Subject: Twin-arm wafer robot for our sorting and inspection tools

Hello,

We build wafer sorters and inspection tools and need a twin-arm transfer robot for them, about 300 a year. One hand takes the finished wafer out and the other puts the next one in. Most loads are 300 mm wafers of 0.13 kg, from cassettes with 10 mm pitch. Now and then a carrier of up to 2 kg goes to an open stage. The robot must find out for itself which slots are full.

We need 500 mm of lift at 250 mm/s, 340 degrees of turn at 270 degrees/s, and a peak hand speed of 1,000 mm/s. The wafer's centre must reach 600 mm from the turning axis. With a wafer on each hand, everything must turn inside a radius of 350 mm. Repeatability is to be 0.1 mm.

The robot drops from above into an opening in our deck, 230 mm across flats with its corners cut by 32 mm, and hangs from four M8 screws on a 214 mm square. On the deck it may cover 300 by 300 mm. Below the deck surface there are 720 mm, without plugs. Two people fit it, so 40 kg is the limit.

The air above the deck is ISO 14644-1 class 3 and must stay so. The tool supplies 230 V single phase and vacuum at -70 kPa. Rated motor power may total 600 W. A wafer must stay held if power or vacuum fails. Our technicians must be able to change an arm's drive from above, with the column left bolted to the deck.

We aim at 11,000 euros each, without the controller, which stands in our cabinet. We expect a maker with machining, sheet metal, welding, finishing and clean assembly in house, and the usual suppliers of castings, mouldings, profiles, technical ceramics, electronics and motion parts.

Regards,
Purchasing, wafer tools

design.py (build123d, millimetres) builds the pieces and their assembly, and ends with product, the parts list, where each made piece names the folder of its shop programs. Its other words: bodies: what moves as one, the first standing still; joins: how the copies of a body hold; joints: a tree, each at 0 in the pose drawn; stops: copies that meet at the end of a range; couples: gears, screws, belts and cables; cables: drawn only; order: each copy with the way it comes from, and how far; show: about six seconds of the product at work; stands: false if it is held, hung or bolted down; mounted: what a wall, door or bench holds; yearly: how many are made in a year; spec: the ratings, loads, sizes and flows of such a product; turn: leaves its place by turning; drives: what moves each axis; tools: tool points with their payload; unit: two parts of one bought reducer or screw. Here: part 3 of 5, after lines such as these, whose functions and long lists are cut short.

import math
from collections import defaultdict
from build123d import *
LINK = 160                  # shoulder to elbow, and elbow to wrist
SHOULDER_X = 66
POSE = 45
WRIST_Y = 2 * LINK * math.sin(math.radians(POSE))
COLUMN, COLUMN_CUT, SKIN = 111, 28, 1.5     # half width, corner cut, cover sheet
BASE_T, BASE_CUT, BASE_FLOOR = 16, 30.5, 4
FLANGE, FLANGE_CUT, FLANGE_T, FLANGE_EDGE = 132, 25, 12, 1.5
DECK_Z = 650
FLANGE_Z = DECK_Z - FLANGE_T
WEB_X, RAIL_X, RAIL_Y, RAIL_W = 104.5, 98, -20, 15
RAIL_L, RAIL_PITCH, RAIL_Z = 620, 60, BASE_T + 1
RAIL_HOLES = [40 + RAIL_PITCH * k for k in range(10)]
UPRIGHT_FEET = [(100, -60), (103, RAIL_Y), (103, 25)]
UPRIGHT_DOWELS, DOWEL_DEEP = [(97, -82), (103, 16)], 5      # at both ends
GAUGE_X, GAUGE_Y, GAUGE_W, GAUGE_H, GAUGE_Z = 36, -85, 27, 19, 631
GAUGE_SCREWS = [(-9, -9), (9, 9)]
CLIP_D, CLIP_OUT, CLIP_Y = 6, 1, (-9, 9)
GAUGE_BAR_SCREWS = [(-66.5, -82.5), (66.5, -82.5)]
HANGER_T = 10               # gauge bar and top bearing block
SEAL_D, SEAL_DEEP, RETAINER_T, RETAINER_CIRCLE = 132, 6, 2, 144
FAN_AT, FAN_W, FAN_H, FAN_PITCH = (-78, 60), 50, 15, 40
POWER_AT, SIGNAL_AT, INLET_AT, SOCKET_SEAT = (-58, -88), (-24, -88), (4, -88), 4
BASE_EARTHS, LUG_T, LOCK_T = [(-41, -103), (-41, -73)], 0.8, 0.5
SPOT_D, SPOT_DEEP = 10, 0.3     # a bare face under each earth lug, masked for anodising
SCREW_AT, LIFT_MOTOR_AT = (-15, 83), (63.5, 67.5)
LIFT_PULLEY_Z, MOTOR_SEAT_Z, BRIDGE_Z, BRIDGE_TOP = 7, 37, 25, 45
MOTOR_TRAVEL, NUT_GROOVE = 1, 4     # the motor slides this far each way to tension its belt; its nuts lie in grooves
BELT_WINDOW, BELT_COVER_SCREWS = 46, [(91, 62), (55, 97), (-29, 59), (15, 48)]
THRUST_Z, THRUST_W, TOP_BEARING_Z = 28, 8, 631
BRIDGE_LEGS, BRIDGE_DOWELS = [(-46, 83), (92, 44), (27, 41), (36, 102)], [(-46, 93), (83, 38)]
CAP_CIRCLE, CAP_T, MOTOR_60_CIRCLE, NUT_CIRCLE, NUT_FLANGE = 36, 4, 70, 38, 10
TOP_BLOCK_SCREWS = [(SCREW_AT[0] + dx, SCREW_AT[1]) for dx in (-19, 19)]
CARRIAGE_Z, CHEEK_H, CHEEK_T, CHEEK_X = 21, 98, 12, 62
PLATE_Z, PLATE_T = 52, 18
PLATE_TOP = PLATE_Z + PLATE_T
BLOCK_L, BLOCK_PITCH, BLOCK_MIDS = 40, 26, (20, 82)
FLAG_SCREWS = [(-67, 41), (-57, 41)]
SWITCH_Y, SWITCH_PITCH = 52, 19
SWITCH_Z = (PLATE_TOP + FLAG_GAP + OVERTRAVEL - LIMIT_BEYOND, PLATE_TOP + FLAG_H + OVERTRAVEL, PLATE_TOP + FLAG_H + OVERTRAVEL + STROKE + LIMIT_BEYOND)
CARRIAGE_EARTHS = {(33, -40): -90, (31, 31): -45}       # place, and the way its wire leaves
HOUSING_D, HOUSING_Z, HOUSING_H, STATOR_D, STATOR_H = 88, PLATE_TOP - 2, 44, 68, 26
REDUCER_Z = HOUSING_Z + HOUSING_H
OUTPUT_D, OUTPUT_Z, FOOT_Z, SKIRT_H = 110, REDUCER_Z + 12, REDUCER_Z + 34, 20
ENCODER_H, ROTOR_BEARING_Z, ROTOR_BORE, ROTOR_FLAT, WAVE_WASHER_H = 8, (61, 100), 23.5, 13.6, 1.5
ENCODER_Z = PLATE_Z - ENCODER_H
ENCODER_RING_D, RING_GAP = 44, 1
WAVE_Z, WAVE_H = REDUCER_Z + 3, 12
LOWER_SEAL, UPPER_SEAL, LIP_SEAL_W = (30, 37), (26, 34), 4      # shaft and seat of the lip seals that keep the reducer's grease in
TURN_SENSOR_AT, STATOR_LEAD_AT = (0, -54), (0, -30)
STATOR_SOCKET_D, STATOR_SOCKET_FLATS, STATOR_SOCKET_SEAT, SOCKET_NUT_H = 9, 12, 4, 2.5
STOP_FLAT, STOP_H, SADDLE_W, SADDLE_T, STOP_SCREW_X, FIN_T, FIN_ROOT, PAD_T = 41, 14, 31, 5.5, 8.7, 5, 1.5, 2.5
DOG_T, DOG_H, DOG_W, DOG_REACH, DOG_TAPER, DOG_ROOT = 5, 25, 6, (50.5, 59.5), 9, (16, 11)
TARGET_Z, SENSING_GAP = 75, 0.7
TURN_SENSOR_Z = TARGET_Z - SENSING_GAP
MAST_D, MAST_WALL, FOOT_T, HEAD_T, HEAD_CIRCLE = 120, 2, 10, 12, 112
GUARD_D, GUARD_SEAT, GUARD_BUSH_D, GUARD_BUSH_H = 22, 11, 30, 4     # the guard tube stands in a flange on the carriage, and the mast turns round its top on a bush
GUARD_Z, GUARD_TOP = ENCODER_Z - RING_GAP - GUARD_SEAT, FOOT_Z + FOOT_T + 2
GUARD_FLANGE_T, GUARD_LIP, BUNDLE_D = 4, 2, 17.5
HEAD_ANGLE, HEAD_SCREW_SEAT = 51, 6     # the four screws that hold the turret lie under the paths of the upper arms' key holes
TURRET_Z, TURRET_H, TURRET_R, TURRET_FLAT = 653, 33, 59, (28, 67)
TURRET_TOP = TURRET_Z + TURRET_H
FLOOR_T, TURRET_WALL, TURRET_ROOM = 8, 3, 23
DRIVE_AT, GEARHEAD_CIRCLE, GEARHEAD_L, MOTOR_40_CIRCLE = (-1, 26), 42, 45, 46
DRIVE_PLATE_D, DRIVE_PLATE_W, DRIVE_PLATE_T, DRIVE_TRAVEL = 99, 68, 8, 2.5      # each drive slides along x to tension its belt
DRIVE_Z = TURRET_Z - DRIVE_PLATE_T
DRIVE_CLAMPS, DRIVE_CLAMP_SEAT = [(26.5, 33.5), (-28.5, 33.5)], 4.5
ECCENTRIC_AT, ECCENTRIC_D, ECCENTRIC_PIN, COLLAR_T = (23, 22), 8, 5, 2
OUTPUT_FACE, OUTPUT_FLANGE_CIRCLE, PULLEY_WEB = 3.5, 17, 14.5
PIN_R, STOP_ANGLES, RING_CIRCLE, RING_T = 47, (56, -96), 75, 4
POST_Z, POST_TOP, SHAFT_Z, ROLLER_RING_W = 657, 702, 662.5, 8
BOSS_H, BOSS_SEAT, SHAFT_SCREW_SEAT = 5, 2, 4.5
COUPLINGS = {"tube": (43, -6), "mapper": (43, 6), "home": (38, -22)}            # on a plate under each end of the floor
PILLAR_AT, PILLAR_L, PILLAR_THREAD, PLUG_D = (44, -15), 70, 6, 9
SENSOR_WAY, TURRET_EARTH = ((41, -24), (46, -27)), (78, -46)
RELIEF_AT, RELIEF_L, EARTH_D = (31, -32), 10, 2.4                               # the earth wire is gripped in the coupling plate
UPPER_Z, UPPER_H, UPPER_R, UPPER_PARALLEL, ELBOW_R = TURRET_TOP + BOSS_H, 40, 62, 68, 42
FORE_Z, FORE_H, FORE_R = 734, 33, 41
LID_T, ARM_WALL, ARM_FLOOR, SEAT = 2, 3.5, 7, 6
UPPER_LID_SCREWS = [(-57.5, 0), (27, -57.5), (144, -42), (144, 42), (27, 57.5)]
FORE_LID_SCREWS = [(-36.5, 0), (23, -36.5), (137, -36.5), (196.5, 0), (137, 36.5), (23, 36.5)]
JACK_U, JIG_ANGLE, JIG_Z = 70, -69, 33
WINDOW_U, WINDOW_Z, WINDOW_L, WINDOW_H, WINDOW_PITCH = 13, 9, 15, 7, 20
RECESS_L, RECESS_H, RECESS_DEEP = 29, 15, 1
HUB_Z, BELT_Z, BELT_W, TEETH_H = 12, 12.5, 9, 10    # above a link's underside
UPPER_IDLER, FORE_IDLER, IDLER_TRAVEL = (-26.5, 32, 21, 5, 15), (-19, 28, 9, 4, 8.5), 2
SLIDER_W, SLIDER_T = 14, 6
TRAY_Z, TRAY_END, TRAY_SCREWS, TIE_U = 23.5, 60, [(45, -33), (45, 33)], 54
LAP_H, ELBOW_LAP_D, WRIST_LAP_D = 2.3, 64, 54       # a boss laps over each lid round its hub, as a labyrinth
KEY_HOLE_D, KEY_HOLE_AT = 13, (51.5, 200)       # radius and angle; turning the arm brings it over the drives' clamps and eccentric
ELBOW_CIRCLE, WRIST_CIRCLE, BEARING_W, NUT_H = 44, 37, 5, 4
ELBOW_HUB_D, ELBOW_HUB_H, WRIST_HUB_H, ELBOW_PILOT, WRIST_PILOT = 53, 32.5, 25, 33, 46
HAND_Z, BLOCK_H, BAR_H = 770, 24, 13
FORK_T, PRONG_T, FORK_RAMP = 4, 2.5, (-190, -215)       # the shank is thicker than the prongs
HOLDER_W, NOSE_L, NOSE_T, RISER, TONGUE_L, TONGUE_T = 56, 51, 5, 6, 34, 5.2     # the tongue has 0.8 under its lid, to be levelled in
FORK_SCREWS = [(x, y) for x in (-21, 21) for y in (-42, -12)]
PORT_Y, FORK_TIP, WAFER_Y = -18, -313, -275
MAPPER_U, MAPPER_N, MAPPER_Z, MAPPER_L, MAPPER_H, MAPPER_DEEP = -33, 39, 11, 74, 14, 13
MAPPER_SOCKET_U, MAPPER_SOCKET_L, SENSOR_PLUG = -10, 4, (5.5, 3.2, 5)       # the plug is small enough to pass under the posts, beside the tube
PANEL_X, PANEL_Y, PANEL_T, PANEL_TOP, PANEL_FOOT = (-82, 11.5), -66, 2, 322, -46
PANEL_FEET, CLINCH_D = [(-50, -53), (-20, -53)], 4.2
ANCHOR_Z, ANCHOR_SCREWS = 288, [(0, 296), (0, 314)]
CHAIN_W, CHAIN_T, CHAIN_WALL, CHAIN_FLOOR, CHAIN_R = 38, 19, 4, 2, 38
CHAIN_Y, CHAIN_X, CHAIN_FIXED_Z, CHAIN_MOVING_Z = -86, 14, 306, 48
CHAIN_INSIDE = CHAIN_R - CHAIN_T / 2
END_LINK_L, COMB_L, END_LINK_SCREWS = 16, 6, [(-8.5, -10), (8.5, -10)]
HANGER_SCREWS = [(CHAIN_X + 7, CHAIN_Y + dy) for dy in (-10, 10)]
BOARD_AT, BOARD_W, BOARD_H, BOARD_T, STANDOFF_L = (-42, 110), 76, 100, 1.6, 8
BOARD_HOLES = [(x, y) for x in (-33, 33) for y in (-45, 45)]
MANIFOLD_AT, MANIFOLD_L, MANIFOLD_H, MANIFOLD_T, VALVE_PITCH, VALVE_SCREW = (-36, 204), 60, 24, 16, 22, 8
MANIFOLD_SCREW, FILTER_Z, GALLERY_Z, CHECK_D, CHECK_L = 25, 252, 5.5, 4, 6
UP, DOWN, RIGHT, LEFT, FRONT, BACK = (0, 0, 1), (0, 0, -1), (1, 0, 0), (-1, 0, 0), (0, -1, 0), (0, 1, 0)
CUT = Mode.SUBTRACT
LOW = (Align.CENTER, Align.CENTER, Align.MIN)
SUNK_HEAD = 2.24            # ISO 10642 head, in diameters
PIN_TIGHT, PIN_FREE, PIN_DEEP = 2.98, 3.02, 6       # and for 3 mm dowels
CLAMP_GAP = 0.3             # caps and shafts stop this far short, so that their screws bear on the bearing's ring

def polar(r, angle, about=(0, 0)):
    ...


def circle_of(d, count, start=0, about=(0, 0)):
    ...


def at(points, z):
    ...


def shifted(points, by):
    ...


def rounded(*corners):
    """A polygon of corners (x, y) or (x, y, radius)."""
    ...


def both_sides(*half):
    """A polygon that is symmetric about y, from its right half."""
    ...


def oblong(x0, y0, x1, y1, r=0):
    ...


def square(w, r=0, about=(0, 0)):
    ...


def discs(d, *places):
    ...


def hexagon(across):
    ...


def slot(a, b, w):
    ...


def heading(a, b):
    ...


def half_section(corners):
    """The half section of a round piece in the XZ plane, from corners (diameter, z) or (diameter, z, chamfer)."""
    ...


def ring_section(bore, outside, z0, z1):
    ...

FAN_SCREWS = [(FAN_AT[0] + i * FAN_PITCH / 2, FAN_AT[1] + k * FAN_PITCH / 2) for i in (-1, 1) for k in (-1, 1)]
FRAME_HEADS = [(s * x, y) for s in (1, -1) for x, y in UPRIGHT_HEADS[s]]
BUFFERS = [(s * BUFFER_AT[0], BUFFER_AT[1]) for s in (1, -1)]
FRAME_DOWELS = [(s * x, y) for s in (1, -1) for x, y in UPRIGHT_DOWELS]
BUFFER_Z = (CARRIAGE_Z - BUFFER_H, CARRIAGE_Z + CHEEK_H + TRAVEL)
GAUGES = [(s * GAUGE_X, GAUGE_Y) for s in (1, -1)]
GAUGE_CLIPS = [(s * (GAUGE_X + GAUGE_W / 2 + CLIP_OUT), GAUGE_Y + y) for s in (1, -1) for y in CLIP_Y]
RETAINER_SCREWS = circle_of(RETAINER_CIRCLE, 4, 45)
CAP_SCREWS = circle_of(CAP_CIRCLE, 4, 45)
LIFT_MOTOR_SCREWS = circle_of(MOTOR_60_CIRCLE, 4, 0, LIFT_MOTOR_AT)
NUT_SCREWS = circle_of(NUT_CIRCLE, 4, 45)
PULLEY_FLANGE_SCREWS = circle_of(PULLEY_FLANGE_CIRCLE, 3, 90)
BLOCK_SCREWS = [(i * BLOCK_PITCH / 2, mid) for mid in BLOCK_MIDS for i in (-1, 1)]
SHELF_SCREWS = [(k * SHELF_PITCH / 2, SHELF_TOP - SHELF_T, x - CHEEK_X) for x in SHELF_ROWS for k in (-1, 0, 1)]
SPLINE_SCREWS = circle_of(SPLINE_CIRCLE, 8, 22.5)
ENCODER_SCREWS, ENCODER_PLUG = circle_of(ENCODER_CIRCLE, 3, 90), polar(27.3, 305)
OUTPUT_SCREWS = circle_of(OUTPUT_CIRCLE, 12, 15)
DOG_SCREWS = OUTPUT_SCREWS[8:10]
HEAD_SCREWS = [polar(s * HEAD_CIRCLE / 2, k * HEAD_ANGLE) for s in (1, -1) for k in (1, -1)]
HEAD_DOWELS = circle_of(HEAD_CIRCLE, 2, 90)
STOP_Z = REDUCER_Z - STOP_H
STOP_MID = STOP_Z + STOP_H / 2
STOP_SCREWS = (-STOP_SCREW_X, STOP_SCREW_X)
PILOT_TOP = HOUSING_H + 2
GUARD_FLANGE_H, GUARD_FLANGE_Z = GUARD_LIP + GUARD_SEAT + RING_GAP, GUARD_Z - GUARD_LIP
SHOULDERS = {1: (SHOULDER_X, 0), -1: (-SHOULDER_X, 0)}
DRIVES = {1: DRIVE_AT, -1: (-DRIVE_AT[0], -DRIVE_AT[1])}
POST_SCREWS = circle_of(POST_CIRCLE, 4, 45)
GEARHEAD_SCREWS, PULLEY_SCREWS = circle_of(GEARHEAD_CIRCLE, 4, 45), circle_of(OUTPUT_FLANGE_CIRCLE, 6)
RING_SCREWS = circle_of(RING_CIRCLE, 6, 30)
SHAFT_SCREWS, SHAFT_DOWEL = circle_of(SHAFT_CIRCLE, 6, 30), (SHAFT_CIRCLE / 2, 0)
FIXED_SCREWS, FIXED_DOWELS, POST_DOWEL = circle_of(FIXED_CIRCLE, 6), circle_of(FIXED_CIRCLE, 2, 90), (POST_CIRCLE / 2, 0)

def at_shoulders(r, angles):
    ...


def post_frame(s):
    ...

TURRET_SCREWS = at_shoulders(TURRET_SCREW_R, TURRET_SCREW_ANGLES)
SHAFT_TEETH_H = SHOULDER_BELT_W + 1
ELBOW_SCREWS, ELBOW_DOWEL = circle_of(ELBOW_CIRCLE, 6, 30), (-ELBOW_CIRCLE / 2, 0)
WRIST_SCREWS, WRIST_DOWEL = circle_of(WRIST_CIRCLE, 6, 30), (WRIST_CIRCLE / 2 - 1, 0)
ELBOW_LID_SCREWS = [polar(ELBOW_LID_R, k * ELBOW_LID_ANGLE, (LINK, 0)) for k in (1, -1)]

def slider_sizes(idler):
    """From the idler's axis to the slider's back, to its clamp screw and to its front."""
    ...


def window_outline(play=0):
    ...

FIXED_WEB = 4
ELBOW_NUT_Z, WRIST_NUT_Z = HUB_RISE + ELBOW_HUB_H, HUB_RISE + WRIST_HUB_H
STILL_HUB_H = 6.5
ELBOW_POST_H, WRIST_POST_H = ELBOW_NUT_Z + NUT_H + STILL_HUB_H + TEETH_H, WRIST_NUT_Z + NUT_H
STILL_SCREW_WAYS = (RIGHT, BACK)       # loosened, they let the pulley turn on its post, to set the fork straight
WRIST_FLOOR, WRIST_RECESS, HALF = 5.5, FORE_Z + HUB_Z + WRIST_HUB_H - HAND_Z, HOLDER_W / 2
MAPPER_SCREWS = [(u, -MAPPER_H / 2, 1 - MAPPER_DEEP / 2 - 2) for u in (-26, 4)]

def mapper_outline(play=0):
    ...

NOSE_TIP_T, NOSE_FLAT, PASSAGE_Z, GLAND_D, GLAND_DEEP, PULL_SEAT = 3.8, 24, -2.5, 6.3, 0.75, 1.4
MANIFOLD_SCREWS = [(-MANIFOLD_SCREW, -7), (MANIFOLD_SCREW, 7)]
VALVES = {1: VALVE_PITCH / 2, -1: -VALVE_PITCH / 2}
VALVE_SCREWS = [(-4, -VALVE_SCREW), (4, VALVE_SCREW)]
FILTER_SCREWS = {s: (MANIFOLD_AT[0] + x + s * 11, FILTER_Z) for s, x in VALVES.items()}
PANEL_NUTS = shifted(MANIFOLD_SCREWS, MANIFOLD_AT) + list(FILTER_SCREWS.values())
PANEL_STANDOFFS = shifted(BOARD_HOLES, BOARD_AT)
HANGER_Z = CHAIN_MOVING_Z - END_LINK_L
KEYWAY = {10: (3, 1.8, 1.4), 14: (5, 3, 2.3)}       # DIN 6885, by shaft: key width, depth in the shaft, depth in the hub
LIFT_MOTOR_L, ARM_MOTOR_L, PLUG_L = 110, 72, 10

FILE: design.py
def make_stator_socket():       # back-panel type, with its plug; the flats of its collar lie in a pocket, so that only the nut turns
    with BuildPart() as part:
        revolve(half_section([(0, -16), (7, -16), (8, -11), (8, -5), (STATOR_SOCKET_D, -5, 0.3), (STATOR_SOCKET_D, STATOR_SOCKET_SEAT + 5, 0.5), (0, STATOR_SOCKET_SEAT + 5)]), Axis.Z)
        extrude(Pos(Z=STATOR_SOCKET_SEAT) * (discs(15) & oblong(-8, -STATOR_SOCKET_FLATS / 2, 8, STATOR_SOCKET_FLATS / 2)), 2.5)
    return part.part


def make_socket_nut():
    with BuildPart() as part:
        extrude((discs(12) & hexagon(11)) - discs(STATOR_SOCKET_D), SOCKET_NUT_H)
    return part.part


def make_turn_encoder_head():
    with BuildPart() as part:
        revolve(ring_section(ENCODER_RING_D + 0.5, 64, 0, ENCODER_H), Axis.Z)
        extrude(discs(PLUG_D, ENCODER_PLUG), -PLUG_L)
        extrude(slot(STATOR_LEAD_AT, (0, -40), 12.4), ENCODER_H, mode=CUT)
        extrude(discs(3.4, *ENCODER_SCREWS), ENCODER_H, mode=CUT)
    return part.part


def make_circular_spline():     # size 25, with the inner ring of the crossed roller bearing
    with BuildPart() as part:
        revolve(half_section([(64, 0), (85, 0, 0.5), (85, 29), (62, 29), (62, 2), (64, 2)]), Axis.Z)
        extrude(discs(4, *SPLINE_SCREWS), 10, mode=CUT)
    return part.part


def make_flexspline():      # hat type, with the outer ring of the crossed roller bearing
    low, top = OUTPUT_Z - REDUCER_Z, FOOT_Z - REDUCER_Z
    with BuildPart() as part:
        revolve(half_section([(60.4, 3), (61.8, 3), (61.8, 29.3), (85.2, 29.3), (85.2, low), (OUTPUT_D, low, 0.5), (OUTPUT_D, top, 0.5), (88, top), (88, 30.5), (60.4, 30.5)]), Axis.Z)
        extrude(discs(4.5, *OUTPUT_SCREWS), top, mode=CUT)
    return part.part


def make_turn_wave_generator():
    with BuildPart() as part:
        extrude(discs(60.2) - (discs(29) & oblong(-15, -15, ROTOR_FLAT + 0.03, 15)), WAVE_H)
    return part.part


HUB_SCREW_Z = -36.5


def make_gearhead_case():       # size 14, for a 40 mm servo; the output face is z = 0
    with BuildPart() as part:
        extrude(discs(50), 8 - GEARHEAD_L)
        extrude(Pos(Z=-GEARHEAD_L) * (square(42) & discs(54)), 8)
        extrude(discs(30), 3)
        revolve(half_section([(0, -GEARHEAD_L), (30, -GEARHEAD_L), (30, -34), (36.2, -34), (36.2, -11), (24.1, -11), (24.1, 3), (0, 3)]), Axis.Z, mode=CUT)
        extrude(discs(4, *GEARHEAD_SCREWS), -9.5, mode=CUT)
        extrude(Pos(Z=-GEARHEAD_L) * discs(4, *circle_of(MOTOR_40_CIRCLE, 2, 135)), 7.5, mode=CUT)
        extrude(Plane.YZ * discs(4, (0, HUB_SCREW_Z)), 26, mode=CUT)
    return part.part


def make_gearhead_output():     # a flange with a spigot and six threads
    with BuildPart() as part:
        revolve(half_section([(0, -13), (35, -13), (35, -32), (36, -32), (36, -11.2), (24, -11.2), (24, OUTPUT_FACE), (8, OUTPUT_FACE), (8, OUTPUT_FACE + 4, 0.4), (0, OUTPUT_FACE + 4)]), Axis.Z)
        extrude(Pos(Z=OUTPUT_FACE) * discs(3, *PULLEY_SCREWS), -7, mode=CUT)
    return part.part


def make_gearhead_wave_generator():
    with BuildPart() as part:
        revolve(half_section([(8.02, -40, 0.3), (16, -40), (16, -32), (34.8, -32), (34.8, -24), (8.02, -24)]), Axis.Z)
        extrude(Plane.YZ * discs(3, (0, HUB_SCREW_Z)), 9, mode=CUT)
    return part.part


def make_proximity_sensor():        # M5 x 0.5, its face at z = 0
    with BuildPart() as part:
        revolve(half_section([(0, -15), (5, -15, 0.5), (5, 0, 0.3), (0, 0)]), Axis.Z)
    return part.part


SENSOR_NUT_H = 2.5


def make_sensor_nut():
    with BuildPart() as part:
        extrude(hexagon(7) - discs(5), SENSOR_NUT_H)
    return part.part


def make_slot_sensor():
    with BuildPart() as part:
        extrude(oblong(-12.7, -3.5, 12.7, 3.5, 2), 3.5)
        extrude(oblong(-6.3, -3.5, 6.3, 3.5), 14)
        extrude(Pos(Z=4.5) * oblong(-2.5, -4, 2.5, 4), 10, mode=CUT)
        extrude(discs(3.4, (-SWITCH_PITCH / 2, 0), (SWITCH_PITCH / 2, 0)), 4, mode=CUT)
    return part.part


def sensor_plug_outline():      # two cut corners key it
    w, h, _ = SENSOR_PLUG
    return Pos(X=MAPPER_SOCKET_U) * both_sides((w / 2, -h / 2), (w / 2, h / 2 - 0.8), (w / 2 - 0.8, h / 2))


def make_sensor_plug():
    with BuildPart() as part:
        extrude(Pos(Z=-MAPPER_DEEP - 1) * sensor_plug_outline(), -SENSOR_PLUG[2])
    return part.part


def make_mapping_sensor():
    with BuildPart() as part:
        extrude(Pos(Z=-MAPPER_DEEP) * mapper_outline(0.04), MAPPER_DEEP - 1)
        extrude(Pos(MAPPER_SOCKET_U, 0, -MAPPER_DEEP) * oblong(-4, -3, 4, 3, 0.5), -MAPPER_SOCKET_L)
        extrude(Pos(Z=-MAPPER_DEEP - 1) * sensor_plug_outline(), -MAPPER_SOCKET_L, mode=CUT)
        for u in (-20, 0, 20):
            extrude(Pos(Z=-1) * oblong(u - 9, -4, u + 9, 4, 1), -0.4, mode=CUT)
        with Locations(*[Plane(p, z_dir=FRONT).location for p in MAPPER_SCREWS]):
            Hole(1.5, 6)
    return part.part


SCREEN = (-11, -3, 11, 11)


def make_vacuum_switch():
    with BuildPart() as part:
        extrude(square(GAUGE_W, 3.2), GAUGE_H)
        extrude(Pos(Z=GAUGE_H - 1) * oblong(*SCREEN, 1), 1, mode=CUT)
        for x in (-7.5, 0, 7.5):
            extrude(Pos(Z=GAUGE_H) * oblong(x - 2.8, -10.5, x + 2.8, -6, 1.5), 0.5)
        extrude(discs(8), -11)
        extrude(Plane.YZ * discs(7, (0, -7)), -8)
        extrude(Plane.YZ * discs(4, (0, -7)), -8, mode=CUT)
        extrude(discs(3, *GAUGE_SCREWS), 6, mode=CUT)
    return part.part


def make_vacuum_switch_clip():
    with BuildPart() as part:
        extrude(discs(CLIP_D) & oblong(-CLIP_OUT, -CLIP_D, CLIP_D, CLIP_D), FLANGE_T)
    return part.part


def make_vacuum_switch_display():
    with BuildPart() as part:
        extrude(oblong(*SCREEN, 1), 1)
    return part.part


def make_fan():
    with BuildPart() as part:
        extrude(square(FAN_W, 4) - discs(47), FAN_H)
        Cylinder(12, FAN_H - 1, align=LOW)
        with PolarLocations(0, 2, 45, 180):
            Box(49, 2.5, 2, align=LOW)
        with PolarLocations(17, 7):
            with Locations(Location((0, 0, 8), (40, 0, 0))):
                Box(11, 11, 0.8)
        extrude(discs(4.3, *shifted(FAN_SCREWS, (-FAN_AT[0], -FAN_AT[1]))), FAN_H, mode=CUT)
    return part.part


def make_socket(contacts):      # push-pull receptacle, M24 x 1
    with BuildPart() as part:
        revolve(half_section([(0, 10), (19, 10), (19, -3), (28, -3, 0.5), (28, 0), (24, 0), (24, 20, 0.7), (18, 20), (18, 26), (0, 26)]), Axis.Z)
        extrude(Pos(Z=-3) * oblong(-1, 9, 1, 10.7), 10, mode=CUT)
        extrude(Pos(Z=10) * discs(1.2, *circle_of(14, contacts), *circle_of(7, contacts // 2)), -6)
    return part.part


def make_earth_lug():       # DIN 46234, M4
    with BuildPart() as part:
        extrude(discs(8) + oblong(-11, -2, 0, 2) - discs(4.3), LUG_T)
        extrude(Plane.YZ.offset(-12) * discs(4, (0, 2)), 5)
        extrude(Plane.YZ.offset(-12) * discs(2.4, (0, 2)), 5, mode=CUT)
    return part.part


def make_toothed_lock_washer():     # DIN 6797 A, M4
    with BuildPart() as part:
        extrude(discs(8) - discs(4.3), LOCK_T)
        with PolarLocations(4, 8):
            Box(1.8, 1.2, LOCK_T, align=LOW, mode=CUT)
    return part.part


def make_cable_bush():      # its bead is shut in between the chamfers of post and pulley
    with BuildPart() as part:
        revolve(half_section([(10.2, -2, 0.3), (11.9, -2, 0.3), (11.9, -0.8), (13.5, 0), (11.9, 0.8), (11.9, FIXED_WEB + 0.5), (10.2, FIXED_WEB + 0.5, 0.5)]), Axis.Z)
    return part.part


def make_elbow_bush():
    with BuildPart() as part:
        revolve(half_section([(9.5, -6, 0.3), (11.05, -6, 0.3), (11.05, 0), (15, 0), (15, 1), (9.5, 1, 0.8)]), Axis.Z)
    return part.part


def make_guard_end_bush():
    bore = BUNDLE_D + 1
    with BuildPart() as part:
        revolve(half_section([(bore, -6, 0.3), (GUARD_D - 1.95, -6, 0.3), (GUARD_D - 1.95, 0), (GUARD_D, 0), (GUARD_D, 2, 0.3), (bore, 2)]), Axis.Z)
        fillet(part.edges().filter_by(GeomType.CIRCLE).group_by(Axis.Z)[-1].sort_by(SortBy.RADIUS)[0], 1.2)
    return part.part


def make_bundle_grommet():      # split; it closes round the ten lines, grips them and lines the guard's lower mouth
    with BuildPart() as part:
        revolve(half_section([(BUNDLE_D, -2.5), (26, -2.5, 0.5), (26, 0), (GUARD_D - 1.6, 0), (GUARD_D - 1.6, 10, 0.6), (BUNDLE_D, 10)]), Axis.Z)
        fillet(part.edges().filter_by(GeomType.CIRCLE).group_by(Axis.Z)[0].sort_by(SortBy.RADIUS)[0], 2)
    return part.part

def make_chain_end_link():      # its pivot lies over the origin, and the chain leaves along +y; the lines are tied to its comb
    inner = CHAIN_W / 2 - CHAIN_WALL
    with BuildPart() as part:
        extrude(Plane.YZ * (oblong(-END_LINK_L, 0, 0, CHAIN_T) + discs(CHAIN_T, (0, CHAIN_T / 2))), CHAIN_W / 2, both=True)
        extrude(oblong(-inner, -END_LINK_L, inner, CHAIN_T), CHAIN_T, mode=CUT)
        extrude(oblong(-inner, -END_LINK_L, inner, 0), CHAIN_FLOOR)
        with Locations((0, -END_LINK_L - COMB_L / 2)):
            with GridLocations(8, 0, 4, 1):
                Box(4, COMB_L, CHAIN_FLOOR, align=LOW)
        extrude(Plane.YZ * discs(6, (0, CHAIN_T / 2)), CHAIN_W, both=True, mode=CUT)
        with Locations(*at(END_LINK_SCREWS, CHAIN_FLOOR)):
            CounterSinkHole(1.7, 3 * SUNK_HEAD / 2, CHAIN_FLOOR, 90)
    return part.part


LINE_PLUG_L = 28


def make_pillar():      # M4, male and female
    with BuildPart() as part:
        extrude(hexagon(7), -PILLAR_L)
        extrude(discs(4), PILLAR_THREAD)
        extrude(Pos(Z=-PILLAR_L) * discs(4), 10, mode=CUT)
    return part.part


def make_strain_relief():       # split, so that it closes round a wire that has its lugs on
    half = RELIEF_L / 2
    with BuildPart() as part:
        revolve(half_section([(EARTH_D, -half), (PLUG_D + 2, -half, 0.5), (PLUG_D + 2, -LID_T / 2), (PLUG_D, -LID_T / 2), (PLUG_D, half, 1), (EARTH_D, half)]), Axis.Z)
    return part.part


def make_line_coupling(bore):       # both halves, mated
    half = LINE_PLUG_L / 2
    with BuildPart() as part:
        revolve(half_section([(bore, -half), (PLUG_D - 2, -half), (PLUG_D, 4 - half), (PLUG_D, half - 4), (PLUG_D - 2, half), (bore, half)]), Axis.Z)
    return part.part


def make_vacuum_inlet():        # push-in bulkhead for 6 mm tube, M10 x 1
    with BuildPart() as part:
        revolve(half_section([(6, -3.5), (14, -3.5, 0.5), (14, 0), (10, 0), (10, 22, 0.7), (6, 22), (6, 14), (4, 14), (4, 8), (6, 8)]), Axis.Z)
    return part.part


def make_barb(m):
    with BuildPart() as part:
        revolve(half_section([(0, -m), (m, -m, 0.3), (m, 0), (0.9 * m, 0), (0.9 * m, 5), (m + 0.2, 5), (0.8 * m, 8), (0, 8)]), Axis.Z)
        extrude(hexagon(m + 1.5), 2.5)
        Hole(m / 4, 8)
    return part.part


def make_elbow_fitting():       # M5 to 6 mm tube, swivelling
    with BuildPart() as part:
        revolve(half_section([(0, -4), (5, -4, 0.4), (5, 0), (8, 0), (8, 14, 1), (0, 14)]), Axis.Z)
        extrude(Plane.YZ * discs(9, (0, 10)), 14)
        extrude(Plane.YZ.offset(4) * discs(6, (0, 10)), 10, mode=CUT)
        extrude(Plane.YZ * discs(3, (0, 10)), 4, mode=CUT)
        Hole(1.5, 11)
    return part.part


VALVE_T, VALVE_END = 16, 26
VALVE_PORTS = [(0, 4.5), (0, 11.5)]


def make_vacuum_valve():
    with BuildPart() as part:
        extrude(oblong(-8, -14, 8, VALVE_END, 1), VALVE_T)
        extrude(oblong(-7, -36, 7, -14, 1), VALVE_T - 2)
        extrude(discs(2.5), 5, mode=CUT)
        extrude(Plane.XZ.offset(-VALVE_END) * discs(4, *VALVE_PORTS), 8, mode=CUT)
        with Locations(*at(VALVE_SCREWS, VALVE_T)):
            CounterBoreHole(1.7, 3, 2, VALVE_T)
    return part.part


def make_check_valve():     # a cartridge that lets air pass only from the fork to the supply; its poppet is left undrawn
    with BuildPart() as part:
        revolve(half_section([(2, 0), (CHECK_D, 0, 0.3), (CHECK_D, CHECK_L), (2, CHECK_L)]), Axis.Z)
    return part.part


FILTER_L, FILTER_H = 30, MANIFOLD_T + VALVE_PORTS[0][1]      # its clip holds it in line with the valve's port


def make_vacuum_filter():
    with BuildPart() as part:
        extrude(Plane.XZ * discs(9, (0, FILTER_H)), FILTER_L / 2, both=True)
        extrude(oblong(-3, -5, 16, 5, 2), 3)
        extrude(oblong(-3, -5, 3, 5, 2), FILTER_H)
        extrude(Plane.XZ * discs(4, (0, FILTER_H)), FILTER_L / 2, both=True, mode=CUT)
        extrude(discs(3.4, (11, 0)), 3, mode=CUT)
    return part.part


def make_window_plug():
    with BuildPart() as part:
        extrude(window_outline(-0.5), RECESS_DEEP - ARM_WALL)
    return part.part


def make_key_hole_plug():
    with BuildPart() as part:
        revolve(half_section([(0, 0), (KEY_HOLE_D + 0.6, 0, 0.6), (KEY_HOLE_D + 0.6, ARM_FLOOR), (0, ARM_FLOOR)]), Axis.Z)
    return part.part


FORK_PADS = [(-31, FORK_TIP + 7), (31, FORK_TIP + 7), (0, FORK_TIP + 66)]


def make_ceramic_fork():        # alumina Y fork with a closed vacuum channel
    tip, step = FORK_TIP, FORK_T - PRONG_T
    outline = both_sides((23, tip + 54, 22), (27, tip, 3.9), (35, tip, 3.9), (35, tip + 45, 40), (20, tip + 123, 60), (20, -60, 6), (26, -54, 2), (26, -RISER - 0.3, 4))
    branches = [((0, PORT_Y), FORK_PADS[2])] + [way for s in (-1, 1) for way in ((FORK_PADS[2], (s * 28, tip + 46)), ((s * 28, tip + 46), (s * 31, tip + 7)))]
    pads = [discs(18, FORK_PADS[2]), *[slot(p, (p[0], p[1] + 14), 7.4) for p in FORK_PADS[:2]]]
    with BuildPart() as part:
        extrude(outline, FORK_T)
        extrude(Plane.YZ * rounded((tip - 1, 0), (FORK_RAMP[0], 0), (FORK_RAMP[1], step), (tip - 1, step)), 40, both=True, mode=CUT)
        for pad in pads:        # a rim round each suction area
            extrude(Pos(Z=FORK_T) * (pad - offset(pad, -0.8, mode=Mode.PRIVATE)), 0.3)
        for a, b in branches:
            extrude(Pos(Z=step + 0.9) * slot(a, b, 3), 0.7, mode=CUT)
        extrude(Pos(Z=step + 1.2) * discs(2, *FORK_PADS), FORK_T, mode=CUT)
        extrude(discs(2.5, (0, PORT_Y)), step + 1.2, mode=CUT)
        extrude(discs(3.4, *FORK_SCREWS), FORK_T, mode=CUT)
    return part.part


# ================================================================ where each copy stands, in the order of assembly
# Set screws, nuts, threaded sensors and all screws on the moving bodies go in with medium thread lock.
PLACES, BODIES, JOINS = defaultdict(list), defaultdict(list), []
HAND = {1: "right", -1: "left"}
HERE = Location()


def copies(piece, body, *places):
    names = [f"{piece}-{len(PLACES[piece]) + k + 1}" for k in range(len(places))]
    PLACES[piece] += places
    BODIES[body] += names
    return names


def facing(point, out):
    return Plane(origin=point, z_dir=out).location


def turned_by(frame, way):
    return [round(v, 4) + 0.0 for v in (frame * Pos(*way)).position - frame.position]


def put(names, way=UP, travel=60):
    return {"put": names, "from": list(way), "travel": travel}


def joined(names, other, how):
    JOINS.extend([name, other, how] for name in names)
    return names


def screws(piece, body, points, out, frame=HERE):
    length = float(piece.rpartition("x")[2])
    return put(copies(piece, body, *[frame * facing(p, out) for p in points]), turned_by(frame, out), length + 2)


def dowels(body, points, into, length=10, way=UP, frame=HERE):
    return put(joined(copies(f"Dowel 4x{length}", body, *[frame * Pos(*p) for p in points]), into, "press"), way, 12)


def bearing(kind, inner_body, outer_body, place):
    return copies(f"{kind} inner ring", inner_body, place) + copies(f"{kind} outer ring", outer_body, place)


def belt(piece, body, place):
    return {"put": copies(piece, body, place), "in_place": "wound"}


def group(name, steps, way=UP, travel=60):
    return [{"group": name, "steps": steps}, put([f"@{name}"], way, travel)]


def toward(a, b, z):
    return Location((*a, z), (0, 0, heading(a, b)))


def drive_pulley(piece, body, place, bore, way):
    return [put(copies(f"Key {KEYWAY[bore][0]}", body, place), turned_by(place, LEFT), 4), put(copies(piece, body, place), way, 25),
            put(copies("Set screw M4x6", body, place * facing((bore / 2 + 5.5, 0, 7), RIGHT)), turned_by(place, RIGHT), 20)]


# Each earth lug lies over a toothed washer on a bare face.
EARTHS = {"frame": [Pos(*p, BASE_T - SPOT_DEEP) for p in BASE_EARTHS],
          "carriage": [Plane((*p, PLATE_Z + SPOT_DEEP), x_dir=(*polar(-1, way), 0), z_dir=DOWN).location for p, way in CARRIAGE_EARTHS.items()],
          "turret": [Pos(*TURRET_EARTH, TURRET_Z + FLOOR_T - SPOT_DEEP)]}


def earth_steps(body):
    return [step for place in EARTHS[body] for step in (put(copies("Toothed lock washer", body, place), turned_by(place, UP), 20),
                                                        put(copies("Earth lug", body, place * Pos(Z=LOCK_T)), turned_by(place, UP), 20),
                                                        screws("Cap screw M4x8", body, [(0, 0, LOCK_T + LUG_T)], UP, place))]


def base_steps():
    return [put(copies("Base plate", "frame", HERE)),
            dowels("frame", at(FRAME_DOWELS + BRIDGE_DOWELS, BASE_T - DOWEL_DEEP), "Base plate-1"),
            put(joined(copies("Lift buffer", "frame", *[Pos(*p) for p in at(BUFFERS, BUFFER_Z[0])]), "Base plate-1", "glue")),
            put(copies("Power socket", "frame", Pos(*POWER_AT, SOCKET_SEAT)) + copies("Signal socket", "frame", Pos(*SIGNAL_AT, SOCKET_SEAT)), DOWN),
            put(copies("Vacuum inlet", "frame", Pos(*INLET_AT, SOCKET_SEAT)), DOWN),
            *earth_steps("frame"),
            put(copies("Fan", "frame", Pos(*FAN_AT, BASE_T))),
            screws("Cap screw M4x20", "frame", at(FAN_SCREWS, BASE_T + FAN_H), UP)]


LIFT_MOTOR_PLACE = Location((*LIFT_MOTOR_AT, MOTOR_SEAT_Z), (0, 0, 45))


def lift_drive_steps():
    """The belt slides on from below, with the motor slid in; it is changed the same way, through the belt cover."""
    motor, screw = LIFT_MOTOR_PLACE, Pos(*SCREW_AT)
    pulleys = {"ball screw": Pos(*SCREW_AT, LIFT_PULLEY_Z), "lift motor shaft": Pos(*LIFT_MOTOR_AT, LIFT_PULLEY_Z)}
    top_bearing = bearing("Top bearing", "ball screw", "frame", screw * Pos(Z=TOP_BEARING_Z))
    joined(top_bearing[:1], "Ball screw-1", "press")        # the outer ring floats in its seat
    return [*group("lift drive", [
        put(copies("Lift bridge", "frame", Pos(Z=BASE_T))),
        *[put(bearing("Thrust bearing", "ball screw", "frame", screw * Pos(Z=THRUST_Z + k * THRUST_W))) for k in (0, 1)],
        put(copies("Thrust cap", "frame", screw * Pos(Z=BRIDGE_TOP + CLAMP_GAP))),
        screws("Countersunk screw M4x12", "frame", at(CAP_SCREWS, BRIDGE_TOP + CLAMP_GAP + CAP_T), UP, screw),
        # The top bearing is pressed on its k5 journal while the loose screw stands on the anvil; the carriage plate later passes over it.
        *group("ball screw", [put(copies("Ball screw", "ball screw", screw) + copies("Ball nut", "carriage", screw * Pos(Z=PLATE_Z))), put(top_bearing, UP, 10)]),
        put(copies("Locknut", "ball screw", screw * Pos(Z=THRUST_Z - 6)), DOWN, 25),
        *drive_pulley("Drive pulley", "ball screw", pulleys["ball screw"], 10, DOWN),
        put(copies("Lift motor", "frame", motor) + copies("Lift motor shaft", "lift motor shaft", Pos(*LIFT_MOTOR_AT, MOTOR_SEAT_Z))),
        screws("Cap screw M5x20", "frame", at(LIFT_MOTOR_SCREWS, MOTOR_SEAT_Z + 6), UP),
        put(copies("Nut M5", "frame", *[Location(p, (0, 0, heading(SCREW_AT, LIFT_MOTOR_AT))) for p in at(LIFT_MOTOR_SCREWS, BRIDGE_Z + NUT_GROOVE - 4.7)]), DOWN, 10),
        *drive_pulley("Lift motor pulley", "lift motor shaft", pulleys["lift motor shaft"], 14, DOWN),
        put(copies("Lift belt", "frame", toward(SCREW_AT, LIFT_MOTOR_AT, LIFT_PULLEY_Z + 7)), DOWN, 20),
        *[step for body, place in pulleys.items() for step in (put(copies("Pulley flange", body, place), DOWN, 10),
                                                               screws("Button screw M3x8", body, at(PULLEY_FLANGE_SCREWS, 0), DOWN, place))]]),
        screws("Cap screw M5x30", "frame", at(BRIDGE_LEGS, MOTOR_SEAT_Z), UP),
        put(copies("Belt cover", "frame", HERE), DOWN),
        screws("Countersunk screw M2.5x8", "frame", at(BELT_COVER_SCREWS, 0), DOWN)]


def rail_frame(s):
    return Location((s * RAIL_X, RAIL_Y, 0), (0, 0, s * 90))


def cheek_steps(s):
    """The guide blocks stay on their arbors until the finished carriage slides on to the rails from above."""
    cheek = Plane((s * CHEEK_X, RAIL_Y, CARRIAGE_Z), x_dir=(0, s, 0), z_dir=(s, 0, 0)).location
    return [*group(f"{HAND[s]} cheek", [
        put(copies("Carriage cheek", "carriage", cheek)),
        put(copies("Guide block", "carriage", *[rail_frame(s) * Pos(Z=CARRIAGE_Z + mid) for mid in BLOCK_MIDS]), (s, 0, 0)),
        screws("Cap screw M4x12", "carriage", at(BLOCK_SCREWS, 5), DOWN, cheek)], (s, 0, 0)),
        screws("Cap screw M5x30", "carriage", SHELF_SCREWS, FRONT, cheek)]


def upright_steps(s):
    rail = rail_frame(s)
    steps = [put(copies(f"{HAND[s].title()} upright", "frame", Pos(Z=BASE_T))),
             put(copies("Guide rail", "frame", rail * Pos(Z=RAIL_Z)), (-s, 0, 0)),
             screws("Cap screw M4x16", "frame", [(0, 7.2, RAIL_Z + z) for z in RAIL_HOLES], BACK, rail)]
    if s < 0:
        steps += [put(copies("Lift switch", "frame", *[Plane((-WEB_X, SWITCH_Y, z), x_dir=BACK, z_dir=RIGHT).location for z in SWITCH_Z]), RIGHT),
                  screws("Cap screw M3x8", "frame", [(3.5 - WEB_X, SWITCH_Y + k * SWITCH_PITCH / 2, z) for z in SWITCH_Z for k in (-1, 1)], RIGHT)]
    return [*group(f"{HAND[s]} guide", steps), screws("Cap screw M5x20", "frame", [(s * x, y, 5.5) for x, y in UPRIGHT_FEET], DOWN)]


PANEL = Location((0, PANEL_Y, 0), (90, 0, 0))
BOARD = PANEL * Pos(*BOARD_AT, STANDOFF_L - PANEL_T)
MANIFOLD = PANEL * Pos(*MANIFOLD_AT)


def chain_end_steps(body, side, z):
    place = Plane((CHAIN_X + side * CHAIN_INSIDE, CHAIN_Y, z), x_dir=(0, side, 0), z_dir=(side, 0, 0)).location
    return [put(copies("Chain end link", body, place), (side, 0, 0), 20), screws("Countersunk screw M3x8", body, at(END_LINK_SCREWS, CHAIN_FLOOR), UP, place)]


def panel_steps():
    valves = [(x, 0) for x in VALVES.values()]
    filters = [PANEL * Location((MANIFOLD_AT[0] + x, FILTER_Z, 0), (0, 0, 90 - 90 * s)) for s, x in VALVES.items()]
    return [*group("services", [
        put(copies("Service panel", "frame", HERE)),
        put(joined(copies("Clinch nut", "frame", *[PANEL * facing(p, DOWN) for p in at(PANEL_NUTS, -PANEL_T)]), "Service panel-1", "press"), BACK, 10),
        put(joined(copies("Standoff", "frame", *[PANEL * Pos(*p) for p in at(PANEL_STANDOFFS, -PANEL_T)]), "Service panel-1", "press"), BACK, 12),
        put(copies("Interface board", "frame", BOARD), FRONT),
        screws("Cap screw M3x8", "frame", at(BOARD_HOLES, BOARD_T), UP, BOARD),
        *group("valves", [
            put(copies("Vacuum manifold", "frame", MANIFOLD)),
            put(copies("Elbow fitting", "frame", MANIFOLD * Plane((MANIFOLD_L / 2, 0, GALLERY_Z), x_dir=FRONT, z_dir=RIGHT).location), RIGHT, 10),
            put(joined(copies("Check valve", "frame", *[MANIFOLD * Pos(*p) for p in at(valves, MANIFOLD_T - GLAND_DEEP - CHECK_L)]), "Vacuum manifold-1", "press"), FRONT, 10),
            put(copies("Port O-ring", "frame", *[MANIFOLD * Pos(*p) for p in at(valves, MANIFOLD_T - GLAND_DEEP / 2)]), FRONT, 10),
            put(copies("Vacuum valve", "frame", *[MANIFOLD * Pos(*p) for p in at(valves, MANIFOLD_T)]), FRONT),
            screws("Cap screw M3x20", "frame", [p for v in valves for p in at(shifted(VALVE_SCREWS, v), MANIFOLD_T + VALVE_T - 2)], UP, MANIFOLD)], FRONT),
        screws("Cap screw M3x20", "frame", at(MANIFOLD_SCREWS, MANIFOLD_T), UP, MANIFOLD),
        put(copies("Vacuum filter", "frame", *filters), FRONT),
        screws("Cap screw M3x8", "frame", at(FILTER_SCREWS.values(), 3), UP, PANEL),
        put(copies("Cable anchor", "frame", Pos(Z=ANCHOR_Z)), FRONT),
        screws("Button screw M3x8", "frame", at(ANCHOR_SCREWS, -PANEL_T), DOWN, PANEL),
        *chain_end_steps("frame", -1, CHAIN_FIXED_Z)]),
        screws("Cap screw M4x8", "frame", at(PANEL_FEET, BASE_T + PANEL_T), UP)]


def spindle_steps():
    reducer, head_z = Pos(Z=REDUCER_Z), TURRET_Z - HEAD_T
    steps = [
        put(copies("Mast tube", "turret", Pos(Z=FOOT_Z + FOOT_T))),
        put(joined(copies("Mast foot", "turret", Pos(Z=FOOT_Z)), "Mast tube-1", "weld"), DOWN),
        put(joined(copies("Mast head", "turret", Pos(Z=head_z)), "Mast tube-1", "weld")),
        put(joined(copies("Guard bush", "turret", Pos(Z=FOOT_Z + LIP_SEAL_W)), "Mast foot-1", "press"), DOWN),
        put(joined(copies("Upper lip seal", "turret", facing((0, 0, FOOT_Z + LIP_SEAL_W), DOWN)), "Mast foot-1", "press"), DOWN, 120),
        put(copies("Turn circular spline", "carriage", reducer) + copies("Turn flexspline", "turret", reducer)
            + copies("Turn wave generator", "turn rotor", Pos(Z=WAVE_Z)), DOWN, 120),
        screws("Cap screw M4x30", "turret", at([p for p in OUTPUT_SCREWS if p not in DOG_SCREWS], OUTPUT_Z), DOWN),
        *group("turn dog", [put(copies("Turn dog", "turret", Pos(Z=OUTPUT_Z))),
                            put(joined(copies("Dowel 4x30", "turret", Pos(*TURN_SENSOR_AT, TARGET_Z)), "Turn dog-1", "press"), DOWN, 10)], DOWN),
        screws("Cap screw M4x35", "turret", at(DOG_SCREWS, OUTPUT_Z - DOG_T), DOWN),
        *group("turn motor", [
            put(copies("Turn motor housing", "carriage", Pos(Z=HOUSING_Z))),
            put(copies("Wave washer", "carriage", Pos(Z=ROTOR_BEARING_Z[1] + 7)), DOWN),
            put(bearing("Rotor bearing", "turn rotor", "carriage", Pos(Z=ROTOR_BEARING_Z[1])), DOWN),
            put(joined(copies("Turn stator", "carriage", Pos(Z=HOUSING_Z + 30 - STATOR_H)), "Turn motor housing-1", "glue"), DOWN),
            put(joined(copies("Lower lip seal", "carriage", Pos(Z=HOUSING_Z + PILOT_TOP - LIP_SEAL_W)), "Turn motor housing-1", "press"), UP, 10),
            dowels("carriage", [(0, 0, -DOWEL_DEEP)], "Turn motor housing-1", way=BACK, frame=facing((0, STOP_FLAT, STOP_MID), BACK)),
            put(copies("Turn stop", "carriage", Pos(Z=STOP_Z)), BACK, 15),
            screws("Countersunk screw M4x12", "carriage", [(x, STOP_FLAT + SADDLE_T, STOP_MID) for x in STOP_SCREWS], BACK),
            *[put(joined(copies("Turn stop buffer", "carriage", Pos(s * (FIN_T + PAD_T) / 2, 0, STOP_Z)), "Turn stop-1", "glue"), (s, 0, 0), 10) for s in (1, -1)]], DOWN, 90),
        *group("rotor", [
            put(copies("Turn rotor shaft", "turn rotor", Pos(Z=ENCODER_Z))),
            put(joined(copies("Turn rotor", "turn rotor", Pos(Z=ENCODER_Z + 33)), "Turn rotor shaft-1", "glue"), DOWN),
            put(bearing("Rotor bearing", "turn rotor", "carriage", Pos(Z=ROTOR_BEARING_Z[0])), DOWN)], DOWN, 120),
        *group("carriage plate", [
            put(copies("Carriage plate", "carriage", Pos(Z=PLATE_Z))),
            # The socket is soldered to the stator's leads on the bench, and dropped into its pocket as the plate comes up; the slack lies under the stator.
            put(copies("Stator socket", "carriage", Pos(*STATOR_LEAD_AT, PLATE_Z)), UP, 40),
            put(copies("Socket nut", "carriage", Pos(*STATOR_LEAD_AT, PLATE_Z - SOCKET_NUT_H)), DOWN, 20),
            put(copies("Home sensor", "carriage", Pos(*TURN_SENSOR_AT, TURN_SENSOR_Z)), DOWN, 25),
            put(copies("Sensor nut", "carriage", Pos(*TURN_SENSOR_AT, PLATE_TOP)), UP, 10)], DOWN),
        screws("Cap screw M4x65", "carriage", at(SPLINE_SCREWS, PLATE_Z + 4.5), DOWN),
        put(copies("Turn encoder head", "carriage", Pos(Z=ENCODER_Z)) + joined(copies("Turn encoder ring", "turn rotor", Pos(Z=ENCODER_Z)), "Turn rotor shaft-1", "glue"), DOWN),
        *group("cable guard", [
            put(copies("Guard flange", "carriage", Pos(Z=GUARD_FLANGE_Z))),
            put(joined(copies("Cable guard tube", "carriage", Pos(Z=GUARD_Z)), "Guard flange-1", "glue"), UP, 20),      # it cures in place, lined up by the bush
            put(joined(copies("Guard end bush", "carriage", Pos(Z=GUARD_TOP)), "Cable guard tube-1", "press"), UP, 10)], DOWN, 140),
        screws("Cap screw M3x20", "carriage", at(ENCODER_SCREWS, ENCODER_Z - GUARD_FLANGE_T), DOWN),
        put(joined(copies("Bundle grommet", "carriage", Pos(Z=GUARD_FLANGE_Z)), "Cable guard tube-1", "press"), DOWN, 15),
        *cheek_steps(1), *cheek_steps(-1),
        put(copies("Lift flag", "carriage", Pos(Z=PLATE_TOP)), LEFT),
        screws("Cap screw M3x8", "carriage", at(FLAG_SCREWS, PLATE_TOP + SKIN), UP),
        *earth_steps("carriage"),
        put(copies("Chain hanger", "carriage", Pos(Z=HANGER_Z)), DOWN),
        screws("Cap screw M4x20", "carriage", at(HANGER_SCREWS, PLATE_TOP - 4.5), UP),
        *chain_end_steps("carriage", 1, CHAIN_MOVING_Z)]
    # The reducer's two flanges are bedded in liquid gasket; with the lip seals they close its grease room.
    joined(["Turn wave generator-1"], "Turn rotor shaft-1", "glue")     # retaining compound; the flat carries the torque
    # The left shelf's and the ball nut's screws are tightened after a run over the whole stroke, so that both follow the right rail.
    return [*group("spindle", steps, UP, 630),
            screws("Cap screw M5x16", "carriage", at(shifted(NUT_SCREWS, SCREW_AT), PLATE_TOP), UP)]


def flange_steps():
    hanger = FLANGE_Z - HANGER_T
    # The block's screws are tightened last, with the carriage up, so that the screw finds its own place.
    return [*group("flange", [
        put(copies("Top flange", "frame", Pos(Z=FLANGE_Z))),
        dowels("frame", at(FRAME_DOWELS, FLANGE_Z + DOWEL_DEEP - 0.5 - 10), "Top flange-1", way=DOWN),
        put(copies("Mast seal ring", "frame", Pos(Z=FLANGE_Z)), DOWN),
        put(copies("Seal retainer", "frame", Pos(Z=FLANGE_Z - RETAINER_T)), DOWN),
        screws("Button screw M3x8", "frame", at(RETAINER_SCREWS, FLANGE_Z - RETAINER_T), DOWN),
        put(joined(copies("Lift buffer", "frame", *[Pos(*p) for p in at(BUFFERS, BUFFER_Z[1])]), "Top flange-1", "glue"), DOWN),
        put(copies("Top bearing block", "frame", Pos(Z=hanger)), DOWN),
        screws("Cap screw M4x16", "frame", at(TOP_BLOCK_SCREWS, hanger), DOWN),
        put(copies("Gauge bar", "frame", Pos(Z=hanger)), DOWN),
        screws("Cap screw M3x16", "frame", at(GAUGE_BAR_SCREWS, DECK_Z - 3.5), UP),
        *[put(copies("Vacuum switch", "frame", Pos(*p, GAUGE_Z)) + copies("Vacuum switch display", "frame", Pos(*p, GAUGE_Z + GAUGE_H - 1))
              + copies("Vacuum switch clip", "frame", *[Location((x, y, FLANGE_Z), (0, 0, 180 * (x < 0))) for x, y in GAUGE_CLIPS if x * p[0] > 0])) for p in GAUGES],
        screws("Cap screw M3x8", "frame", [p for g in GAUGES for p in at(shifted(GAUGE_SCREWS, g), hanger)], DOWN)]),
        screws("Cap screw M5x16", "frame", at(FRAME_HEADS, DECK_Z - 5.5), UP)]


def link_frames(s):
    reach = LINK * math.cos(math.radians(POSE))
    return (Location((s * SHOULDER_X, 0, UPPER_Z), (0, 0, 90 - s * (90 - POSE))), Location((s * (SHOULDER_X + reach), WRIST_Y / 2, FORE_Z), (0, 0, 90 + s * (90 - POSE))),
            Pos(s * SHOULDER_X, WRIST_Y, HAND_Z))


def drive_frames(s):
    """The side's own half of the turret, its gearhead and its motor."""
    half = Rot(Z=90 - 90 * s)
    drive = half * Pos(*DRIVE_AT, DRIVE_Z)
    return half, drive, drive * Location((0, 0, -GEARHEAD_L), (180, 0, 0))


COUPLING_Z = TURRET_Z - PILLAR_L - LID_T / 2


def coupling_at(s, line):
    return tuple(s * v for v in COUPLINGS[line])


def coupling_steps(s):
    """The lines to an arm are coupled in the top of the mast, beside the drives."""
    half, lines = drive_frames(s)[0], [line for line in COUPLINGS if s > 0 or line != "mapper"]
    plate = copies("Coupling plate", "turret", half * Pos(Z=COUPLING_Z - LID_T / 2))
    couplings = [name for line in lines for name in copies("Tube union" if line == "tube" else "Line plug", "turret", Pos(*coupling_at(s, line), COUPLING_Z))]
    if s > 0:
        couplings += copies("Strain relief clamp", "turret", Pos(*RELIEF_AT, COUPLING_Z))
    return [put(copies("Pillar", "turret", half * Pos(*PILLAR_AT, TURRET_Z)), DOWN, 10),
            *group(f"{HAND[s]} couplings", [put(plate), put(joined(couplings, plate[0], "press"), DOWN, 20)], DOWN),
            screws("Cap screw M4x8", "turret", at([PILLAR_AT], COUPLING_Z - LID_T / 2), DOWN, half)]


def turret_steps():
    """The belts are meshed in the open, with the drives slid in; housing and bearings then go over the shafts.
    For service, four screws under the upper arms' key holes free the turret, which lifts off with both arms on it and is unplugged; motors and plugs are then in the open.
    The floor unscrews from housing and posts from below and takes the drives along, which frees the shoulder belts. The posts' dowels keep the arms' timing."""
    floor, housing = [put(copies("Turret floor", "turret", Pos(Z=TURRET_Z))), *earth_steps("turret")], [put(copies("Turret housing", "turret", Pos(Z=TURRET_Z)))]
    shafts, bearings = [], []
    for s, side in HAND.items():
        (half, drive, motor), shoulder = drive_frames(s), Location((*SHOULDERS[s], 0), (0, 0, 90 - 90 * s))
        arm, output, pulley = f"{side} upper arm", f"{side} gearhead output", drive * Pos(Z=OUTPUT_FACE)
        wave, shaft = copies("Gearhead wave generator", f"{side} motor shaft", drive), copies("Arm motor shaft", f"{side} motor shaft", motor)
        post, foot = copies("Shoulder post", "turret", post_frame(s) * Pos(Z=POST_Z)), post_frame(s)
        floor += [*group(f"{side} post", [
                      put(post), dowels("turret", at([POST_DOWEL], TURRET_Z + 0.5), post[0], 8, DOWN, foot),
                      put(joined(copies("Dowel 3x10", "turret", *[foot * Pos(*p) for p in at(FIXED_DOWELS, POST_TOP - PIN_DEEP)]), post[0], "press"), UP, 12)]),
                  screws("Countersunk screw M4x8", "turret", at(POST_SCREWS, TURRET_Z), DOWN, foot),
                  put(copies("Belt eccentric", "turret", half * Pos(*ECCENTRIC_AT, TURRET_Z)), DOWN, 15),
                  *group(f"{side} drive", [
                      put(copies("Gearhead case", "turret", drive) + copies("Gearhead output", output, drive) + wave),
                      put(copies("Arm motor", "turret", motor) + shaft, DOWN),
                      screws("Cap screw M4x12", "turret", at(circle_of(MOTOR_40_CIRCLE, 2, 45), 6), UP, motor),
                      put(copies("Set screw M3x5", f"{side} motor shaft", drive * facing((8.5, 0, HUB_SCREW_Z), RIGHT)), turned_by(drive, RIGHT), 25),
                      put(copies("Drive plate", "turret", half * Pos(Z=DRIVE_Z))),
                      screws("Countersunk screw M4x16", "turret", at(GEARHEAD_SCREWS, DRIVE_PLATE_T), UP, drive)], DOWN),
                  screws("Cap screw M5x12", "turret", at(DRIVE_CLAMPS, TURRET_Z + FLOOR_T - DRIVE_CLAMP_SEAT), UP, half),
                  put(copies("Gearhead pulley", output, pulley)),
                  screws("Cap screw M3x20", output, at(PULLEY_SCREWS, PULLEY_WEB), UP, pulley)]
        shafts += group(f"{side} shoulder", [put(copies("Shoulder shaft", arm, link_frames(s)[0] * Pos(Z=SHAFT_Z - UPPER_Z))),
                                             put(copies("Shoulder belt", "turret", toward(DRIVES[s], SHOULDERS[s], SHAFT_Z + SHAFT_TEETH_H / 2)), DOWN, 20)])
        housing += [put(copies("Home sensor", "turret", shoulder * Pos(PIN_R, 0, TURRET_TOP + 1 - SENSING_GAP)), UP, 20),
                    put(copies("Sensor nut", "turret", shoulder * Pos(PIN_R, 0, TURRET_Z + TURRET_ROOM - SENSOR_NUT_H)), DOWN, 10)]
        bearings += [put(bearing("Shoulder bearing", arm, "turret", shoulder * Pos(Z=TURRET_TOP - ROLLER_RING_W))),
                     put(copies("Bearing clamp ring", "turret", shoulder * Pos(Z=TURRET_TOP))),
                     screws("Countersunk screw M3x10", "turret", at(RING_SCREWS, TURRET_TOP + RING_T), UP, shoulder)]
    housing.append(dowels("turret", at(at_shoulders(PIN_R, STOP_ANGLES), TURRET_TOP - 6), "Turret housing-1"))
    return [dowels("turret", at(HEAD_DOWELS, TURRET_Z - DOWEL_DEEP), "Mast head-1"),
            *group("turret", [*floor, *coupling_steps(1), *coupling_steps(-1), *shafts, *group("turret housing", housing),
                              screws("Countersunk screw M4x16", "turret", at(TURRET_SCREWS, TURRET_Z), DOWN), *bearings], UP, 150),
            screws("Cap screw M5x35", "turret", at(HEAD_SCREWS, TURRET_TOP - HEAD_SCREW_SEAT), UP)]

def hub_steps(joint, s, frame, hub_frame, link, carried, height):
    """The hub with its two bearings goes over the post of a link; the nut clamps them on their matched spacer, which sets the preload."""
    axis, face = frame * Pos(LINK, 0, 0), hub_frame.position.Z
    hub = copies(f"{joint.title()} hub", carried, hub_frame * Pos(Z=frame.position.Z + HUB_Z - face))
    dowel = (*ELBOW_DOWEL, -LAP_H - 5) if joint == "elbow" else (*WRIST_DOWEL, WRIST_RECESS - 6)
    return [*group(f"{HAND[s]} {joint}", [
        put(hub), put(bearing("Arm bearing", link, carried, axis * Pos(Z=HUB_Z)), DOWN),
        put(copies(f"{joint.title()} spacer", link, axis * Pos(Z=HUB_Z + BEARING_W))), put(bearing("Arm bearing", link, carried, axis * Pos(Z=HUB_Z + height - BEARING_W))),
        dowels(carried, [dowel], hub[0], 10, UP, hub_frame)]),
        put(copies("Bearing nut", link, axis * Pos(Z=HUB_Z + height)), UP, 25)]


def tensioner_steps(s, frame, link, idler, pieces, jack):
    """The slider goes in before the belt; idler and jack screw follow when the belt lies on both pulleys."""
    place, (back, screw, _) = frame * Location((JACK_U, s * idler[0], SEAT), (0, 0, 90 - 90 * s)), slider_sizes(idler)
    slide, stud, roller = pieces
    return ([put(copies(slide, link, place)), screws("Cap screw M4x12", link, [(0, screw, SLIDER_T)], UP, place)],
            [put(copies(stud, link, place * Pos(Z=SLIDER_T)) + copies(roller, f"{link} idler", place * Pos(Z=BELT_Z - SEAT))),
             screws(f"Set screw M{idler[3]}x{jack}", link, [(0, -back - jack, idler[4] - SEAT)], FRONT, place)])


def link_belt(piece, s, frame, link):
    return belt(piece, link, frame * Location((0, 0, BELT_Z + BELT_W / 2), (90 - 90 * s, 0, 0)))


def arm_steps(s):
    side, (upper, fore, hand) = HAND[s], link_frames(s)
    upper_arm, forearm, n = f"{side} upper arm", f"{side} forearm", 1 if s > 0 else 2
    upper_slider, upper_idler = tensioner_steps(s, upper, upper_arm, UPPER_IDLER, ("Long idler slider", "Large idler stud", "Large idler roller"), 12)
    fore_slider, fore_idler = tensioner_steps(s, fore, forearm, FORE_IDLER, ("Idler slider", "Idler stud", "Idler roller"), 10)
    elbow, wrist, shoulder = upper * Pos(LINK, 0, 0), fore * Pos(LINK, 0, 0), post_frame(s) * Pos(Z=POST_TOP)
    still = elbow * Location((0, 0, SEAT + ELBOW_NUT_Z + NUT_H), (0, 0, -45 - 45 * s))      # mirrored, so that the forearm's window passes both set screws
    window = fore * Plane((WINDOW_U, s * (FORE_R - RECESS_DEEP), WINDOW_Z), x_dir=RIGHT, z_dir=(0, s, 0)).location
    return [
        dowels(upper_arm, [(*SHAFT_DOWEL, BOSS_SEAT - BOSS_H - CLAMP_GAP - 5)], f"Shoulder shaft-{n}", 10, UP, upper),
        *group(upper_arm, [
            put(copies(upper_arm.capitalize(), upper_arm, upper)),
            dowels(upper_arm, [(PIN_R, 0, 1 - BOSS_H)], f"{upper_arm.capitalize()}-1", 10, DOWN, upper),
            put(joined(copies("Key hole plug", upper_arm, upper * Pos(*polar(KEY_HOLE_AT[0], s * KEY_HOLE_AT[1]))), f"{upper_arm.capitalize()}-1", "press"), UP, 10),
            put(copies("Elbow post", upper_arm, elbow * Pos(Z=SEAT))),
            screws("Countersunk screw M4x10", upper_arm, at(POST_SCREWS, 0), DOWN, elbow), *upper_slider]),
        screws("Cap screw M4x12", upper_arm, at(SHAFT_SCREWS, ARM_FLOOR - SHAFT_SCREW_SEAT), UP, upper),
        put(copies("Cable bush", "turret", shoulder), UP, 10),
        put(copies("Fixed pulley", "turret", shoulder)),
        screws("Cap screw M3x10", "turret", at(FIXED_SCREWS, FIXED_WEB), UP, shoulder),
        link_belt("Upper arm belt", s, upper, upper_arm),
        *hub_steps("elbow", s, upper, fore, upper_arm, forearm, ELBOW_HUB_H),
        *upper_idler,
        put(copies("Elbow pulley", upper_arm, still)),
        *[screws("Set screw M4x8", upper_arm, [(15.5 * x, 15.5 * y, STILL_HUB_H / 2)], (x, y, 0), still) for x, y, _ in STILL_SCREW_WAYS],
        put(joined(copies("Elbow bush", upper_arm, elbow * Pos(Z=SEAT + ELBOW_POST_H)), f"Elbow post-{n}", "press"), UP, 10),
        *[put(copies(piece, upper_arm, upper * Pos(Z=UPPER_H - LID_T))) for piece in ("Elbow lid", "Upper arm lid")],
        screws("Countersunk screw M2.5x8", upper_arm, at(UPPER_LID_SCREWS + ELBOW_LID_SCREWS, UPPER_H), UP, upper),
        *group(forearm, [
            put(copies(forearm.capitalize(), forearm, fore)),
            put(joined(copies("Window plug", forearm, window), f"{forearm.capitalize()}-1", "press"), turned_by(window, UP), 10),
            put(copies("Wrist post", forearm, wrist * Pos(Z=SEAT))),
            screws("Countersunk screw M4x10", forearm, at(POST_SCREWS, 0), DOWN, wrist), *fore_slider]),
        screws("Countersunk screw M4x16", forearm, at(ELBOW_SCREWS, ARM_FLOOR), UP, fore),
        link_belt("Forearm belt", s, fore, forearm),
        *hub_steps("wrist", s, fore, hand, forearm, f"{side} hand", WRIST_HUB_H),
        *fore_idler,
        put(copies("Line tray", forearm, fore * Pos(Z=TRAY_Z))),
        screws("Countersunk screw M2.5x8", forearm, at(TRAY_SCREWS, TRAY_Z + LID_T), UP, fore),
        put(copies("Forearm lid", forearm, fore * Pos(Z=FORE_H - LID_T))),
        screws("Countersunk screw M2.5x8", forearm, at(FORE_LID_SCREWS, FORE_H), UP, fore)]
